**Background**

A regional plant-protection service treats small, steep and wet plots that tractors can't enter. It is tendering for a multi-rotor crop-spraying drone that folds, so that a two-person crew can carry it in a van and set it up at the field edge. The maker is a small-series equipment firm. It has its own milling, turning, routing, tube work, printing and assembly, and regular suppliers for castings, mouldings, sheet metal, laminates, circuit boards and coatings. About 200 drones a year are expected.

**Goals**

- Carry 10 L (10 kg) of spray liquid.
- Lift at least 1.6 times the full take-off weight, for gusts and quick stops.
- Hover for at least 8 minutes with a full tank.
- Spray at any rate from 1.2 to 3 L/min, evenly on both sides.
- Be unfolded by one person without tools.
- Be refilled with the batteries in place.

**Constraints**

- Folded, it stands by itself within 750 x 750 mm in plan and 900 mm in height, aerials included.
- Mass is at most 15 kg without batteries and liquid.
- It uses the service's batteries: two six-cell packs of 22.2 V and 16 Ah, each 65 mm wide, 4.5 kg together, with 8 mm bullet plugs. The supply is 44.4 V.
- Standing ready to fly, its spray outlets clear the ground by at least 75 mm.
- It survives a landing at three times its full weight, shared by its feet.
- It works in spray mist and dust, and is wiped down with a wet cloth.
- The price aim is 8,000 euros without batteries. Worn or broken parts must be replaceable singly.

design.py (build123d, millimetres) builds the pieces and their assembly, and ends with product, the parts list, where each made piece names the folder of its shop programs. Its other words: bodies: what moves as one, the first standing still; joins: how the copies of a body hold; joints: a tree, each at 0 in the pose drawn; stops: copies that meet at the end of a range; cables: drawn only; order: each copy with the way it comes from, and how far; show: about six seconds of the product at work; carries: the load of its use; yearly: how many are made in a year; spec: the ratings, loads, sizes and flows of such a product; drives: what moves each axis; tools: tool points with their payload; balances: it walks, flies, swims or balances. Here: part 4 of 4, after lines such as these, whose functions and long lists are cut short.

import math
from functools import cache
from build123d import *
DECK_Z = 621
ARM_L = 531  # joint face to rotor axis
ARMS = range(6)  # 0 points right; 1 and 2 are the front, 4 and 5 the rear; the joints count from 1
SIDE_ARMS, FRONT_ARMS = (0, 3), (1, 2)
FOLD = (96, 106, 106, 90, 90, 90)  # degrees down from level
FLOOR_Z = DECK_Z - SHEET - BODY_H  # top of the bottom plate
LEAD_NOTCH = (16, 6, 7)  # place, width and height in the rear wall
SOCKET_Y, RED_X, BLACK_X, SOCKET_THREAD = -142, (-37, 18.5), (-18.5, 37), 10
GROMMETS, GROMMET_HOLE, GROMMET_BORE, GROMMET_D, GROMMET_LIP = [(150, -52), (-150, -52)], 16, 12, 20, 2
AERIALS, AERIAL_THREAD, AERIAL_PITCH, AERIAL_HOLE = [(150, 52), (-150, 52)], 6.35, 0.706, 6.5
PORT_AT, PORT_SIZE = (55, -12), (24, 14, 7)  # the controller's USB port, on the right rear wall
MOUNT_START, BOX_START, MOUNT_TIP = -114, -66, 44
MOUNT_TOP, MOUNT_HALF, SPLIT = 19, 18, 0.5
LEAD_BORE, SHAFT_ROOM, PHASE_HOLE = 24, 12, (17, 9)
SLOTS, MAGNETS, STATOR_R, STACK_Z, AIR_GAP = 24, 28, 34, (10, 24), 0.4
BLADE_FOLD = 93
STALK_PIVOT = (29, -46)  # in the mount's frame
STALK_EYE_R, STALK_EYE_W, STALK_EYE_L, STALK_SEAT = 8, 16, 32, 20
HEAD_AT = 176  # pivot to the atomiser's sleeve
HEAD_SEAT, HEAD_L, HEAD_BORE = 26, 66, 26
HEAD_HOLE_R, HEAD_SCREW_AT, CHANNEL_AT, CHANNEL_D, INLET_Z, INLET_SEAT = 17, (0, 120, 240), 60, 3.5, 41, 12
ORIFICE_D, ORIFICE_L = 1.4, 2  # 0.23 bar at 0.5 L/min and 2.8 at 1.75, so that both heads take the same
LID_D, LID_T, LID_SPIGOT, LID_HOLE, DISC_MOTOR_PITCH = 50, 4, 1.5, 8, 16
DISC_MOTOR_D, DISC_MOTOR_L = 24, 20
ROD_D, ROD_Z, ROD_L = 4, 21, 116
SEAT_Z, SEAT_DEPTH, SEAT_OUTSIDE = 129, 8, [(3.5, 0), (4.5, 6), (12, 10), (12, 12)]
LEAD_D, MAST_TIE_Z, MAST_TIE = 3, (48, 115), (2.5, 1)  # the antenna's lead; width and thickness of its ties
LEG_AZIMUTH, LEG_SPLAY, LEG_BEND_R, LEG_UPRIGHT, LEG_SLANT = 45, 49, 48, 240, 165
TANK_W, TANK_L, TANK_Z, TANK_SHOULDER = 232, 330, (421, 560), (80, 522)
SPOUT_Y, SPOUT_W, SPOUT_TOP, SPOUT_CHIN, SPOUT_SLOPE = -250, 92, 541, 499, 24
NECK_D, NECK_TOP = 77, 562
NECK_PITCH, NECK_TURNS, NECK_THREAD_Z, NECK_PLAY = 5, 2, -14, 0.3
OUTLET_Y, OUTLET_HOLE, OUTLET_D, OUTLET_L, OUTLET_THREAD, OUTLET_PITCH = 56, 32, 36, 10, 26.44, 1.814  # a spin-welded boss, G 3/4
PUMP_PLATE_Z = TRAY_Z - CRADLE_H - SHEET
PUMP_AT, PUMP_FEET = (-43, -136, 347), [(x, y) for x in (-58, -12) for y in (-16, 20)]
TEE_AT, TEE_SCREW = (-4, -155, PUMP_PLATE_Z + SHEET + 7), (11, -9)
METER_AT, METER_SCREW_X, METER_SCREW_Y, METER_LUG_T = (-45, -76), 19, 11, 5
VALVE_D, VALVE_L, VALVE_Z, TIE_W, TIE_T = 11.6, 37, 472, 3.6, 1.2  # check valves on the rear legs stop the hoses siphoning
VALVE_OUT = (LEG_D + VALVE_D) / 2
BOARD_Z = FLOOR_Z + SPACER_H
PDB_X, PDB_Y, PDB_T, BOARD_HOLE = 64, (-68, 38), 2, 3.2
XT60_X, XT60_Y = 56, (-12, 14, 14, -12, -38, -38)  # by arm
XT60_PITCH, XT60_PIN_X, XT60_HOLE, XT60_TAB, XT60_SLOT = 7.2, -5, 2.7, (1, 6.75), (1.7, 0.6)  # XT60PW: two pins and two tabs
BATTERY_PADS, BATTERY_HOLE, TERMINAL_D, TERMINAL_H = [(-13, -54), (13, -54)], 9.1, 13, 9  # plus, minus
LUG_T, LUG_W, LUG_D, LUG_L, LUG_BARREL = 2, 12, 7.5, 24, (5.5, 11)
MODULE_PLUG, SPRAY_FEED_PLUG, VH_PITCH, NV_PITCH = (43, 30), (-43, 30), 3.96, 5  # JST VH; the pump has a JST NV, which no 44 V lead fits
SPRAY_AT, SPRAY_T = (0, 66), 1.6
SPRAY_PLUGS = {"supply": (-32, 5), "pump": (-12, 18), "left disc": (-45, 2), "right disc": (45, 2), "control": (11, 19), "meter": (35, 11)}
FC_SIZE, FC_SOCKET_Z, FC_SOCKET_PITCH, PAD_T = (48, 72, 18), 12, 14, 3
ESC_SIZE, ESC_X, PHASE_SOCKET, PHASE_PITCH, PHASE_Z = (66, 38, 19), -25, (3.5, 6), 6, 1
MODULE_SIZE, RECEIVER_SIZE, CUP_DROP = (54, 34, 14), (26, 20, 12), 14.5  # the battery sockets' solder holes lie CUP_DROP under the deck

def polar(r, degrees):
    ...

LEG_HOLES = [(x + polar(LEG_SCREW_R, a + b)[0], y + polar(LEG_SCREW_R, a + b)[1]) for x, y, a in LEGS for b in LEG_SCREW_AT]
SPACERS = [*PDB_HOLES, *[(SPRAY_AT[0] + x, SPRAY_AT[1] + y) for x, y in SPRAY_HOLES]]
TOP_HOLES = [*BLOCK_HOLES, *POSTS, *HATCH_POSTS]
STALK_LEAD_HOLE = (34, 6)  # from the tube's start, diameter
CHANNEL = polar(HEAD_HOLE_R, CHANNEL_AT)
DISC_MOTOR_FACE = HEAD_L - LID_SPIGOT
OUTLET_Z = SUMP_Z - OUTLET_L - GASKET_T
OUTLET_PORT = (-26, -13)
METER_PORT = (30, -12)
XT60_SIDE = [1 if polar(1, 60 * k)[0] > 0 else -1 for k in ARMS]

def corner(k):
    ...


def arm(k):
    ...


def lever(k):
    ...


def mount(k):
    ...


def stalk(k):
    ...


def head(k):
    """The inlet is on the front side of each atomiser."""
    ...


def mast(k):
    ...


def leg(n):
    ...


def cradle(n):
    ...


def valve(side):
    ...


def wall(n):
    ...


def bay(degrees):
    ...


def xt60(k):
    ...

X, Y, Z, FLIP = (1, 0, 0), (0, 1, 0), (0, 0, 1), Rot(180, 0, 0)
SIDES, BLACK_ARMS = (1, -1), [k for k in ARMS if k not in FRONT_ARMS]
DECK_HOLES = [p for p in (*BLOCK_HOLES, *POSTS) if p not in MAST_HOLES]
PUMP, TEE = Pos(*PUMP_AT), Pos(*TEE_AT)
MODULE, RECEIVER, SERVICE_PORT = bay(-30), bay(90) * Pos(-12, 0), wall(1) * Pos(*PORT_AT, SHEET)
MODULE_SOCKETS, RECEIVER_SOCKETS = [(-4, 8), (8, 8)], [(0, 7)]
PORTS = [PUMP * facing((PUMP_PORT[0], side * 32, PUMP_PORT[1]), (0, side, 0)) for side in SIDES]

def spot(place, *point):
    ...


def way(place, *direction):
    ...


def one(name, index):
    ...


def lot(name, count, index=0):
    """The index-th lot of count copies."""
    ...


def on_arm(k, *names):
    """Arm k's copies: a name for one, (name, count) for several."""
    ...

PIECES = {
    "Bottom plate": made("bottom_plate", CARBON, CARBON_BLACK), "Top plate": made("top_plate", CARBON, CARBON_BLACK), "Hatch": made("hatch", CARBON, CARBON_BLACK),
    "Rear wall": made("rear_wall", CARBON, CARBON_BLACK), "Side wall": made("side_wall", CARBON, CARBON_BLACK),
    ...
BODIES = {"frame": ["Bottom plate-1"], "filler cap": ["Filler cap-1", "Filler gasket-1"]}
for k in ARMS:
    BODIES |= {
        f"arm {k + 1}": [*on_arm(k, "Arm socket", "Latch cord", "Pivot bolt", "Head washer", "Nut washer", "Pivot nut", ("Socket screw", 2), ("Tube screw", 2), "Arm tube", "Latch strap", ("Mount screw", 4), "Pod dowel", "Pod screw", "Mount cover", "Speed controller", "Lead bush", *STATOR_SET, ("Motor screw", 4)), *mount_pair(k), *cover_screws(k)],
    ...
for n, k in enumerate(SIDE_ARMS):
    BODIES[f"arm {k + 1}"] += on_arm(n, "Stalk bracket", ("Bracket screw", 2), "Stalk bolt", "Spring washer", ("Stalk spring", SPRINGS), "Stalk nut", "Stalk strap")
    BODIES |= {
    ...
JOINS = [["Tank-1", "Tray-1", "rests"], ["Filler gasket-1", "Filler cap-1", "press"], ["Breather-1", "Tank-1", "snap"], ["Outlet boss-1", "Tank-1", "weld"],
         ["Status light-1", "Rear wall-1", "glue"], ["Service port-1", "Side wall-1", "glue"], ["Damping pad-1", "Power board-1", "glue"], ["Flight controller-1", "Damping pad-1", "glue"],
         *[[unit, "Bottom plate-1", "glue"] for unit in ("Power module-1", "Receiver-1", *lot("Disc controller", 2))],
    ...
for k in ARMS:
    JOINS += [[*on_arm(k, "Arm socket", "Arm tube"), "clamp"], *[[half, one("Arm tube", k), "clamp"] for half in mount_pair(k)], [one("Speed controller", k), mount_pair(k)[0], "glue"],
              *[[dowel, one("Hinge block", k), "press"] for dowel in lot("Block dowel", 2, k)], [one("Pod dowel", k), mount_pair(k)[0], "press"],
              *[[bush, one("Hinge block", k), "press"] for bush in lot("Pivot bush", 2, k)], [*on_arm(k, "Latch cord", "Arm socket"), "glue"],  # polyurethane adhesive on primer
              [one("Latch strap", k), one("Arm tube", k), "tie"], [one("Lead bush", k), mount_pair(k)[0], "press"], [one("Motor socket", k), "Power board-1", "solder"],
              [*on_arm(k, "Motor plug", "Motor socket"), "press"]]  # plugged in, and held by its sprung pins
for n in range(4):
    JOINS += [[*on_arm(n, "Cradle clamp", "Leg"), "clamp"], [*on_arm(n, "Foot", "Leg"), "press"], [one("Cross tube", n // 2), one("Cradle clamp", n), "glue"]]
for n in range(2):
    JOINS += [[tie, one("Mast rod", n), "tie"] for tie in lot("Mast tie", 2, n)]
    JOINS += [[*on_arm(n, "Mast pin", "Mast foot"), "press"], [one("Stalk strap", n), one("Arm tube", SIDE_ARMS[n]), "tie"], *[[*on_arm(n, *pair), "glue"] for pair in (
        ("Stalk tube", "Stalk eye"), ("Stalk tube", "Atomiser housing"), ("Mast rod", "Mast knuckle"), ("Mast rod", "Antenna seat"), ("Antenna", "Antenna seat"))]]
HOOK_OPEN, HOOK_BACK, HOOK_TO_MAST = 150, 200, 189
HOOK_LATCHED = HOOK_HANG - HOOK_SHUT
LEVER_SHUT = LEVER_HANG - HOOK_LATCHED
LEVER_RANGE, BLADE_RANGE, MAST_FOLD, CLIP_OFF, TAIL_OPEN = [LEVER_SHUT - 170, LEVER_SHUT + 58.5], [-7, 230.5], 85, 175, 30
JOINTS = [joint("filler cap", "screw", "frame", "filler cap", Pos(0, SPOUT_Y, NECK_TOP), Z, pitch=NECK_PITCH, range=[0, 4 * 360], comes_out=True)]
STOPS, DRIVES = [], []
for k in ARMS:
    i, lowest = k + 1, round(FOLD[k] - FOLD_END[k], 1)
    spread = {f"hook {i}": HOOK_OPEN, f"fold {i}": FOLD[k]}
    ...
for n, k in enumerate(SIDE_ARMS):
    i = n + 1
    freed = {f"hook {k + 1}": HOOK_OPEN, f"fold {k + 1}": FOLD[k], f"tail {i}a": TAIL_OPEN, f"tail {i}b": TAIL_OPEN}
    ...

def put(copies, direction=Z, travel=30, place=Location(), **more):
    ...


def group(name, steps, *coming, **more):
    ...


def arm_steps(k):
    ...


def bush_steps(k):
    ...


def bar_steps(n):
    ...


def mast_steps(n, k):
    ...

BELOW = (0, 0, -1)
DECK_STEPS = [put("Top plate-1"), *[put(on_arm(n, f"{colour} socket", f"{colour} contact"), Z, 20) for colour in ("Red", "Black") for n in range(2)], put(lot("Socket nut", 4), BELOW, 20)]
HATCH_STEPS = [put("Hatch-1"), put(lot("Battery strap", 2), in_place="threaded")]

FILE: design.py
PLATE_STEPS = [put("Pump plate-1"), put(["Tee-1", "Tee inlet collet-1", *lot("Tee collet", 2)], Z, 15), put("Tee screw-1", BELOW, 15), put("Flow meter-1", BELOW, 15), put(lot("Meter screw", 2), Z, 20),
               put(lot("Meter nut", 2), BELOW, 25), put(["Pump motor-1", "Pump head-1", "Pump switch-1", *lot("Pump port", 2), *lot("Pump collet", 2)], BELOW, 40), put(lot("Pump screw", 4), Z, 20)]
TANK_STEPS = [put("Tank-1"), put("Outlet boss-1", BELOW, 15), put("Breather-1", Z, 15), *group("filler cap", [put("Filler cap-1"), put("Filler gasket-1", BELOW, 25)], Z, 30, lead=NECK_PITCH, at=[0, SPOUT_Y, NECK_TOP])]
CRADLE_STEPS = [
    put("Tray-1"), *group("front bar", bar_steps(0), BELOW, 15), *group("rear bar", bar_steps(1), BELOW, 15), put(lot("Tray screw", 8), Z, 15),
    *group("pump plate", PLATE_STEPS, BELOW, 30), put(lot("Pump plate screw", 4), BELOW, 80),
    *[step for n in range(4) for step in (*group(f"leg {n + 1}", [put(one("Leg", n)), put(one("Foot", n), (*polar(1, LEG_SPLAY - 90)[:1], 0, polar(1, LEG_SPLAY - 90)[1]), 20, leg(n))], BELOW, 200),
                                           put(one("Leg stop screw", n), X, 20, leg(n)))],
    put(lot("Check valve", 2), Z, 130), put(lot("Valve tie", 2), in_place="tied")]

# The battery leads are soldered to the deck's sockets aside. Their lugs and every plug are put on through the hatch, which is shut last.
ORDER = [
    put("Bottom plate-1"), put(lot("Grommet", 2), Z, 10), put(lot("Leg socket", 4), BELOW, 15), put(lot("Leg socket screw", len(LEG_HOLES)), Z, 15), put(lot("Aerial socket", 2), Z, 20), put(lot("Aerial nut", 2), BELOW, 15),
    *[step for k in ARMS for step in group(f"block {k + 1}", [put(one("Hinge block", k)), put(lot("Block dowel", 2, k), BELOW, 15), *bush_steps(k)], Z, 20)],
    put([*lot("Standoff", 12), *lot("Spacer", len(SPACERS))], Z, 70), put([*lot("Belly screw", len(TOP_HOLES)), *lot("Spacer screw", len(SPACERS))], BELOW, 45),
    *group("power board", [put("Power board-1"), put([*lot("Motor socket", 6), *lot("Board terminal", 2)], Z, 15)], Z, 50),
    put("Spray board-1", Z, 50), put(lot("Board screw", len(SPACERS)), Z, 50), put("Damping pad-1", Z, 50), put(["Flight controller-1", "Power module-1", "Receiver-1", *lot("Disc controller", 2)], Z, 60),
    put(["Rear wall-1", *lot("Side wall", 5)], Z, 60), put("Status light-1", (0, -1, 0), 30), put("Service port-1", Z, 30, SERVICE_PORT), *group("deck", DECK_STEPS, Z, 30), put(lot("Deck screw", len(DECK_HOLES)), Z, 30),
    put(lot("Cable lug", 2), Z, 40), put(lot("Terminal screw", 2), Z, 40),
    *[step for n, k in enumerate(SIDE_ARMS) for step in group(f"mast {n + 1}", mast_steps(n, k), Z, 20)], put(lot("Mast screw", 4), Z, 20),
    *group("undercarriage", [*CRADLE_STEPS, *group("tank", TANK_STEPS, Z, 220), put("Outlet gasket-1", BELOW, 30), put("Outlet fitting-1", BELOW, 45), put(lot("Tank strap", 2), in_place="tied")], BELOW, 50),
    *[step for n in range(4) for step in (put(one("Leg bolt", n), Y, 35, leg(n)), put(one("Leg nut", n), (0, -1, 0), 10, leg(n)), put(one("Cradle screw", n), Y, 40, cradle(n)))], put(lot("Aerial", 2), BELOW, 15),
    *[step for k in ARMS for step in (
        *group(f"arm {k + 1}", arm_steps(k), X, 260, corner(k)), *group(f"pivot {k + 1}", [put(one("Pivot bolt", k)), put(one("Head washer", k), (0, -1, 0), 55, arm(k))], Y, 55, arm(k)),
        *[put(part, (0, -1, 0), 15, arm(k)) for part in on_arm(k, "Nut washer", "Pivot nut")],
        *group(f"latch {k + 1}", [put(one("Latch hook", k)), put(one("Latch lever", k), (1, 0, -1), 30, lever(k)), put(one("Lever pin", k), Y, 35, lever(k)), put(one("Lever nut", k), (0, -1, 0), 15, lever(k))], (1, 0, 1), 50, corner(k)),
        put(one("Hook pin", k), Y, 60, corner(k)), *[put(part, (0, -1, 0), 15, corner(k)) for part in on_arm(k, "Hook washer", "Hook nut")],
        {"put": [one("Motor plug", k)], "path": [way(xt60(k), 9, 0, 0), [0, 0, 12], way(xt60(k), -20, 0, 0), [0, 0, 40]]})],
    *group("hatch", HATCH_STEPS, Z, 30), put(lot("Hatch screw", 6), Z, 60)]


def run(body, place, *rows):
    """Stations of a cable on one body: x, y, z in the place, and its direction where that is set."""
    return [(body, Vector(spot(place, *row[:3])), Vector(way(place, *row[3:])) if row[3:] else None) for row in rows]


def cable(d, finish, *runs):
    stations, through = [s for r in runs for s in r], []
    for n, (body, at, heading) in enumerate(stations):
        if heading is None:
            heading = sum(((b[1] - a[1]).normalized() for a, b in zip(stations[max(n - 1, 0):n + 1], stations[max(n, 1):n + 2])), Vector())
        through.append([body, [round(v, 2) for v in at], [round(v, 4) for v in heading.normalized()]])
    return {"d": d, "finish": finish, "through": through}


def through_hinge(k, y, z, short=30):
    """Through both windows, on the outside of the fold, and along the tube to short of its end."""
    return [*run("frame", corner(k), (-24, y, z, *X), (-1, y, z, *X)), *run(f"arm {k + 1}", arm(k), (1, y, z, *X), (14, y, z, *X), (ARM_L + BOX_START - short, y, z, *X))]


def from_controller(x, y):
    """From the flight controller's socket in column x and row y; 2 stands for a side face, 3 for an end face."""
    if abs(x) == 2:
        return (x / 2 * (FC_SIZE[0] / 2 - 2), y * FC_SOCKET_PITCH, FC_Z, x, 0, 0)
    return (x * FC_SOCKET_PITCH, y / 3 * (FC_SIZE[1] / 2 - 2), FC_Z, 0, y, 0)


def from_spray_board(plug, dx=0):
    return (SPRAY_AT[0] + SPRAY_PLUGS[plug][0] + dx, SPRAY_AT[1] + SPRAY_PLUGS[plug][1], BOARD_Z + SPRAY_T + 6, *Z)


def from_power_board(plug, dx):
    return (plug[0] + dx, plug[1], BOARD_Z + PDB_T + 8, *Z)


def to_arm(k, side):
    """One lead of a motor's pair, from its plug to its hinge block in a loose bend that takes up the fold."""
    s, rows = XT60_SIDE[k], []
    for x, y, z, heading in MOTOR_WAYS[k if s > 0 else (3 - k) % 6]:
        dx, dy = polar(s * side * XT60_PITCH / 2, heading + 90)
        rows.append((x + dx, y + dy, z, *polar(1, heading), 0))
    return [*run("frame", HERE, *on_side(s, *rows)), *run("frame", corner(k), (-62, MOTOR_LEAD[0] * side, MOTOR_LEAD[1], *X))]


def on_side(side, *rows):
    """Stations given for the right side, on the right (1) or the left (-1)."""
    return [[side * v if n in (0, 3) else v for n, v in enumerate(row)] for row in rows]


def into(row):
    return (*row[:3], *[-v for v in row[3:]])


# Rails
#   44.4 V, 77 A in hover, 190 A at full thrust and 251 A at the drives' peak: two 6-cell packs in series on the deck's sockets (200 A, 300 A for 30 s),
#     16 mm2 silicone leads to the power board's terminals. Each branch has its own fuse there, so no fuse stops more than one rotor.
#     The packs are the user's; the power module watches their voltage, and unplugging one is the stop.
#   12 V, 5 A three times: step-down converters on the spray board (5 A fuse), for the pump and for each disc.
#   5 V, 3 A: the power module (2 A fuse), into the flight controller, which passes it on to the small units.
# Loads and inputs
#   Rotor motors, 32 A at full thrust and 42 A at peak: 60 A fuse, XT60 and a 12 AWG pair in braided sleeves, and a signal lead from the flight controller,
#     to each speed controller; three phase leads with bullet plugs. The drives' speed is the motors' without load.
#   Disc motors, 1.3 A and 3.7 A at peak: three-core lead from each disc controller, which takes 12 V and its signal from a 10 A plug of the spray board.
#   Pump, 2.5 A: pair from the spray board's switch, which ramps it up. Flow meter: three-core lead to the spray board, and by its control lead to the flight controller.
#   Antennas, status light, service port and receiver: one lead each to the flight controller. Aerials: a coaxial lead each to the receiver.
# Liquid: outlet fitting, flow meter, pump, tee, a check valve on each rear leg, and inside the side arms to the atomisers' orifices.
#   The hose is polyurethane, 6 x 4, and bears the 16 mm bend of the folded hinge.
HERE, POLES, SHEATH = Location(), ((1, "red rubber"), (-1, "black rubber")), "black rubber"
PAD_Z, FC_Z, TAIL_Z, PLUG_Z = BOARD_Z + PDB_T, BOARD_Z + PDB_T + PAD_T + FC_SOCKET_Z, DECK_Z - CUP_DROP, BOARD_Z + PDB_T + 4
MOTOR_SIGNALS = [(2, -0.5), (2, 1.5), (-2, 1.5), (-2, -0.5), (-2, -1.5), (2, -1.5)]
MOTOR_LEAD, PLUG_X, ESC_END = (5.7, -8.5), XT60_X + 20, ESC_X - ESC_SIZE[0] / 2
MOTOR_WAYS = {0: [(PLUG_X, XT60_Y[0], PLUG_Z, 0), (108, -15, PLUG_Z + 6, 0), (142, 0, PLUG_Z, 8)],
              1: [(PLUG_X, XT60_Y[1], PLUG_Z, 0), (100, 40, PLUG_Z + 3, 100), (70, 106, PLUG_Z, 92)],
              5: [(PLUG_X, XT60_Y[5], PLUG_Z, 0), (96, -62, PLUG_Z + 4, -110), (71, -110, PLUG_Z, -90)]}
CABLES = [cable(8, "black rubber", run("frame", HERE, (BLACK_X[0] + 2, SOCKET_Y, TAIL_Z, *X), (RED_X[1] - 2, SOCKET_Y, TAIL_Z, *X)))]
for (side, colour), socket_x, pad in zip(POLES, (RED_X[0], BLACK_X[1]), BATTERY_PADS):
    CABLES += [
        cable(8, colour, run("frame", HERE, (socket_x, SOCKET_Y + 2, TAIL_Z, *Y), (pad[0], pad[1] - LUG_L + 2, PAD_Z + TERMINAL_H + LUG_D / 2, *Y))),
        cable(2, colour, run("frame", HERE, from_power_board(MODULE_PLUG, -side * VH_PITCH / 2), (60 - 1.2 * side, 16 - side, 614), (70 - 1.2 * side, -26, 610)), run("frame", MODULE, (-25, 8 + 1.5 * side, 8, *X))),
        cable(2.5, colour, run("frame", HERE, from_power_board(SPRAY_FEED_PLUG, side * VH_PITCH / 2), (-38 + 2 * side, 50, 612), into(from_spray_board("supply", side * VH_PITCH / 2)))),
        cable(2, colour, run("frame", HERE, from_spray_board("pump", -side * NV_PITCH / 2), (-40, 80 + 1.1 * side, 612), (-82 + 2 * side, 36, 611), (-108 + 2 * side, -20, 611), (-140 + 2 * side, -48, 600),
                             (GROMMETS[1][0] + 4, GROMMETS[1][1] + 1.1 * side, FLOOR_Z, *BELOW),
                             (-140, -62 + 1.1 * side, 540), (-128, -98 + 1.1 * side, 440, *BELOW), (-130, -98 + 1.1 * side, 385), (-132, -110 + 1.1 * side, PUMP_AT[2] + 8 - 3 * side)), run("frame", PUMP, (-72, 14, -3 * side, *X))),
        cable(1.5, SHEATH, run("frame", RECEIVER, (0, -side * RECEIVER_SIZE[1] / 2, 7, 0, -side, 0)), run("frame", HERE, *on_side(side, (56, 122, 584), (132, 96, 584), (AERIALS[0][0], AERIALS[0][1] + 3, FLOOR_Z + 6, 0, -1, 0))))]
for k in ARMS:
    limb, turned = f"arm {k + 1}", Rot(0, 0, 60 * k)
    for side, colour in POLES:
        y = MOTOR_LEAD[0] * side
        CABLES += [cable(5, colour, to_arm(k, side), through_hinge(k, y, MOTOR_LEAD[1], 60), run(limb, mount(k), (BOX_START - 8, y, 3), (ESC_END, y, 4, *X)))]
    CABLES += [cable(2, SHEATH, run("frame", HERE, from_controller(*MOTOR_SIGNALS[k])), run("frame", turned, (70, -6, FC_Z + 5), (112, -9, FC_Z + 2, *X)), through_hinge(k, -4.4, -4.8, 60),
                     run(limb, mount(k), (BOX_START - 8, 0, 7), (ESC_END, 0, 8, *X)))]
    CABLES += [cable(3, SHEATH, run(limb, mount(k), (ESC_END + ESC_SIZE[0], n * PHASE_PITCH, PHASE_Z, *X), (PHASE_HOLE[0] + x, y, 13, *Z), (PHASE_HOLE[0] + x, y, MOUNT_TOP + STACK_Z[0] - 2.4, *Z)))
               for n, x, y in ((1, -0.7, 1.7), (0, 2, 0), (-1, -0.7, -1.7))]
for n, (k, s) in enumerate(zip(SIDE_ARMS, SIDES)):  # s: the way to the front, in the arm's frame
    limb, stem, unit = f"arm {k + 1}", f"stalk {n + 1}", bay(90 - 58 * s)
    CABLES += [
        cable(LEAD_D, SHEATH, run(f"mast {n + 1}", mast(k), (14, 3 * s, SEAT_Z + SEAT_OUTSIDE[-1][1], *BELOW), *[((ROD_D + LEAD_D) / 2, 0, z, *BELOW) for z in MAST_TIE_Z[::-1]]),
              run("frame", corner(k), (-38, 12 * s, 42), (-12, 29 * s, 35), (3, 35 * s, 17, *BELOW), (-14, 24.2 * s, 4, -1, 0, 0), (-70, 24.2 * s, 8, -1, 0, 0)), run("frame", HERE, into(from_controller(2 * s, 0.5)))),
        cable(3, SHEATH, run("frame", HERE, from_spray_board("right disc" if s > 0 else "left disc"), *on_side(s, (62, 84, 611), (92, 96, 592))), run("frame", unit, (0, 9 * s, 3.5, 0, -s, 0))),
        cable(3, SHEATH, run("frame", unit, (0, -9 * s, 3.5, 0, -s, 0)), run("frame", corner(k), (-104, 32 * s, -8), (-84, 9 * s, 1), (-55, 5, -3)), through_hinge(k, 4.4, -4.4),
              run(limb, mount(k), (BOX_START - 2, 5, -6.5), (-51.5, 0, -19, 0.4, 0, -1), (-38, -8 * s, -28), (0, -22 * s, -32), (24, -26 * s, -32, *X)),
              run(stem, mount(k), (24, -26 * s, -54, -1, 0, 0), (2, -18 * s, -49)), run(stem, stalk(k), (0, -5 * s, STALK_EYE_L - STALK_SEAT + STALK_LEAD_HOLE[0], 0, s, 1), (0, 0, 62, *Z), (0, 0, HEAD_AT + DISC_MOTOR_FACE - DISC_MOTOR_L, *Z))),
        cable(6, "clear", run("frame", HERE, (TEE_AT[0] + 6 * s, *TEE_AT[1:], s, 0, 0), *on_side(s, (85, *TEE_AT[1:], *X), (131, -164, 400), (156, -150, 412), (154, -126, 438))),
              run("frame", valve(s), (VALVE_OUT, 0, -2, *Z), (VALVE_OUT, 0, 10, *Z))),
        cable(6, "clear", run("frame", valve(s), (VALVE_OUT, 0, VALVE_L - 10, *Z), (VALVE_OUT, 0, VALVE_L + 2, *Z)), run("frame", HERE, *on_side(s, (140, -85, 541), (*GROMMETS[0], FLOOR_Z - 4, *Z))),
              run("frame", corner(k), (-71, -36 * s, -3), (-52, -12 * s, -3)), through_hinge(k, 0, -7),
              run(limb, mount(k), (BOX_START + 1, 0, -7.5), (-44, 0, -19, 1, 0, -0.8), (-14, 10 * s, -27), (18, 27 * s, -26, *X)),
              run(stem, mount(k), (38, 27 * s, -46, *BELOW), (18, 27 * s, -66, -1, 0, 0), (-50, 12 * s, -48), (-130, HEAD_HOLE_R * s, STALK_PIVOT[1], -1, 0, 0)), run(stem, head(k), (*CHANNEL, INLET_Z - 4, *Z)))]
CABLES += [
    cable(3, SHEATH, run("frame", MODULE, (-25, *MODULE_SOCKETS[0], -1, 0, 0)), run("frame", HERE, (70, -52, 604), (38, -50, FC_Z + 7), into(from_controller(1, -3)))),
    cable(2, SHEATH, run("frame", RECEIVER, (-11, *RECEIVER_SOCKETS[0], -1, 0, 0)), run("frame", HERE, (0, 94, 600), (0, 70, 612), into(from_controller(0, 3)))),
    cable(2, SHEATH, run("frame", SERVICE_PORT, (PORT_SIZE[0] / 2, 0, 3, *X)), run("frame", corner(0), (-17, -27, -12), (-26, -24.2, -12, -1, 0, 0), (-76, -24.2, -14, -1, 0, 0)),
          run("frame", HERE, (124, -24, 606), (96, 20, 614), (44, 52, 614), into(from_controller(1, 3)))),
    cable(2, SHEATH, run("frame", wall(0), (11, 0, 5, *X), (22, -6, 9, 0.2, -1, 0.2), (LEAD_NOTCH[0], -16, 1, -0.1, -0.1, -1), (LEAD_NOTCH[0], -16.5, -10, 0, 0, -1)), run("frame", HERE, (6, -160, FLOOR_Z + 6), (0, -120, 592), (0, -75, 604), into(from_controller(0, -3)))),
    cable(3, SHEATH, run("frame", HERE, from_controller(-1, 3), (-8, 60, 608), (6, 76, 610), into(from_spray_board("control")))),
    cable(2.5, SHEATH, run("frame", HERE, from_spray_board("meter"), (14, 64, 615), (-44, 58, 615), (-78, 30, 615), (-104, -24, 615), (-138, -56, 600), (GROMMETS[1][0] + 2.5, GROMMETS[1][1] - 3.8, FLOOR_Z, *BELOW),
                           (-137, -68, 540), (-123, -98, 440, *BELOW), (-118, -98, 385), (-90, -92, 370), (METER_AT[0] - 10, METER_AT[1] - 12.5, 372, 1, 1, 0))),
    cable(8, "clear", run("frame", HERE, *[(OUTLET_PORT[0] + x, OUTLET_Y, OUTLET_Z + OUTLET_PORT[1], -1, 0, 0) for x in (12, -2)], (-62, 14, 383, -0.4, -1, 0), (-105, -48, 379, 0, -1, 0)),
          run("frame", Pos(*METER_AT, PUMP_PLATE_Z), (-METER_PORT[0] - 2, 0, METER_PORT[1], *X), (-METER_PORT[0] + 12, 0, METER_PORT[1], *X))),
    cable(8, "clear", run("frame", Pos(*METER_AT, PUMP_PLATE_Z), (METER_PORT[0] - 12, 0, METER_PORT[1], *X), (METER_PORT[0] + 30, 0, METER_PORT[1], *X)), run("frame", HERE, (46, -46, 368, 0, 1, -0.3), (20, -18, 353, -1, 0, -0.4)),
          run("frame", PORTS[0], (0, 0, 58, *BELOW), (0, 0, 9, *BELOW))),
    cable(8, "clear", run("frame", PORTS[1], (0, 0, 9, *Z), (0, 0, 30, *Z)), run("frame", TEE, (2, -70, -27, *Z), (0, -42, 0, *Y), (0, -8, 0, *Y)))]


def every(name, value, arms=ARMS):
    return {name.format(k + 1): value(k) if callable(value) else value for k in arms}


SHOW = [
    {"move": {**every("hook {}", HOOK_OPEN), **every("tail {}a", TAIL_OPEN, range(2)), **every("tail {}b", TAIL_OPEN, range(2))}, "seconds": 0.5},
    {"move": every("fold {}", lambda k: FOLD[k]), "seconds": 1.4},
    {"move": {**every("lever {}", 48 + LEVER_SHUT), **every("clip {}", CLIP_OFF), **every("stalk {}", 90, range(2))}, "seconds": 0.6},
    *[{"move": {**every("hook {}", HOOK_LATCHED + up), **every("lever {}", LEVER_SHUT + back)}, "seconds": 0.2} for up, back in ((35, 48), (18, 25), (4, 6), (0, 0))],
    {"move": {**every("blade {}a", BLADE_FOLD), **every("blade {}b", BLADE_FOLD)}, "seconds": 0.6},
    {"move": {**every("rotor {}", 1440), **every("disc {}", 2880, range(2))}, "seconds": 2.2, "steady": True}]

FLOWS = [{"of": "water", "bar": 0.02, "in": [0, 0, sum(TANK_Z) / 2], "out": [OUTLET_PORT[0] + 2, OUTLET_Y, OUTLET_Z + OUTLET_PORT[1]], "bore": 4},
         *[{"of": "water", "bar": 3, "in": spot(head(k), *CHANNEL, INLET_Z - 16), "out": spot(head(k), *CHANNEL, HEAD_L + LID_T - 1), "bore": ORIFICE_D} for k in SIDE_ARMS]]

product = {
    "name": "Six-rotor folding crop-spraying drone, 10 L",
    "yearly": 200,
    "pieces": PIECES,
    "bodies": BODIES,
    "joins": JOINS,
    "joints": JOINTS,
    "stops": STOPS,
    "drives": DRIVES,
    "tools": [{"on": "Tank-1", "at": [0, 0, sum(TANK_Z) / 2], "payload_kg": 10}],
    "balances": True,
    "carries": [{"on": ["Tray-1"], "newtons": 100}, {"on": ["Hatch-1"], "newtons": 45}],
    "cables": CABLES,
    "order": ORDER,
    "show": SHOW,
    "spec": {"grams": 13000, "volts": 44.4, "flows": FLOWS},
}
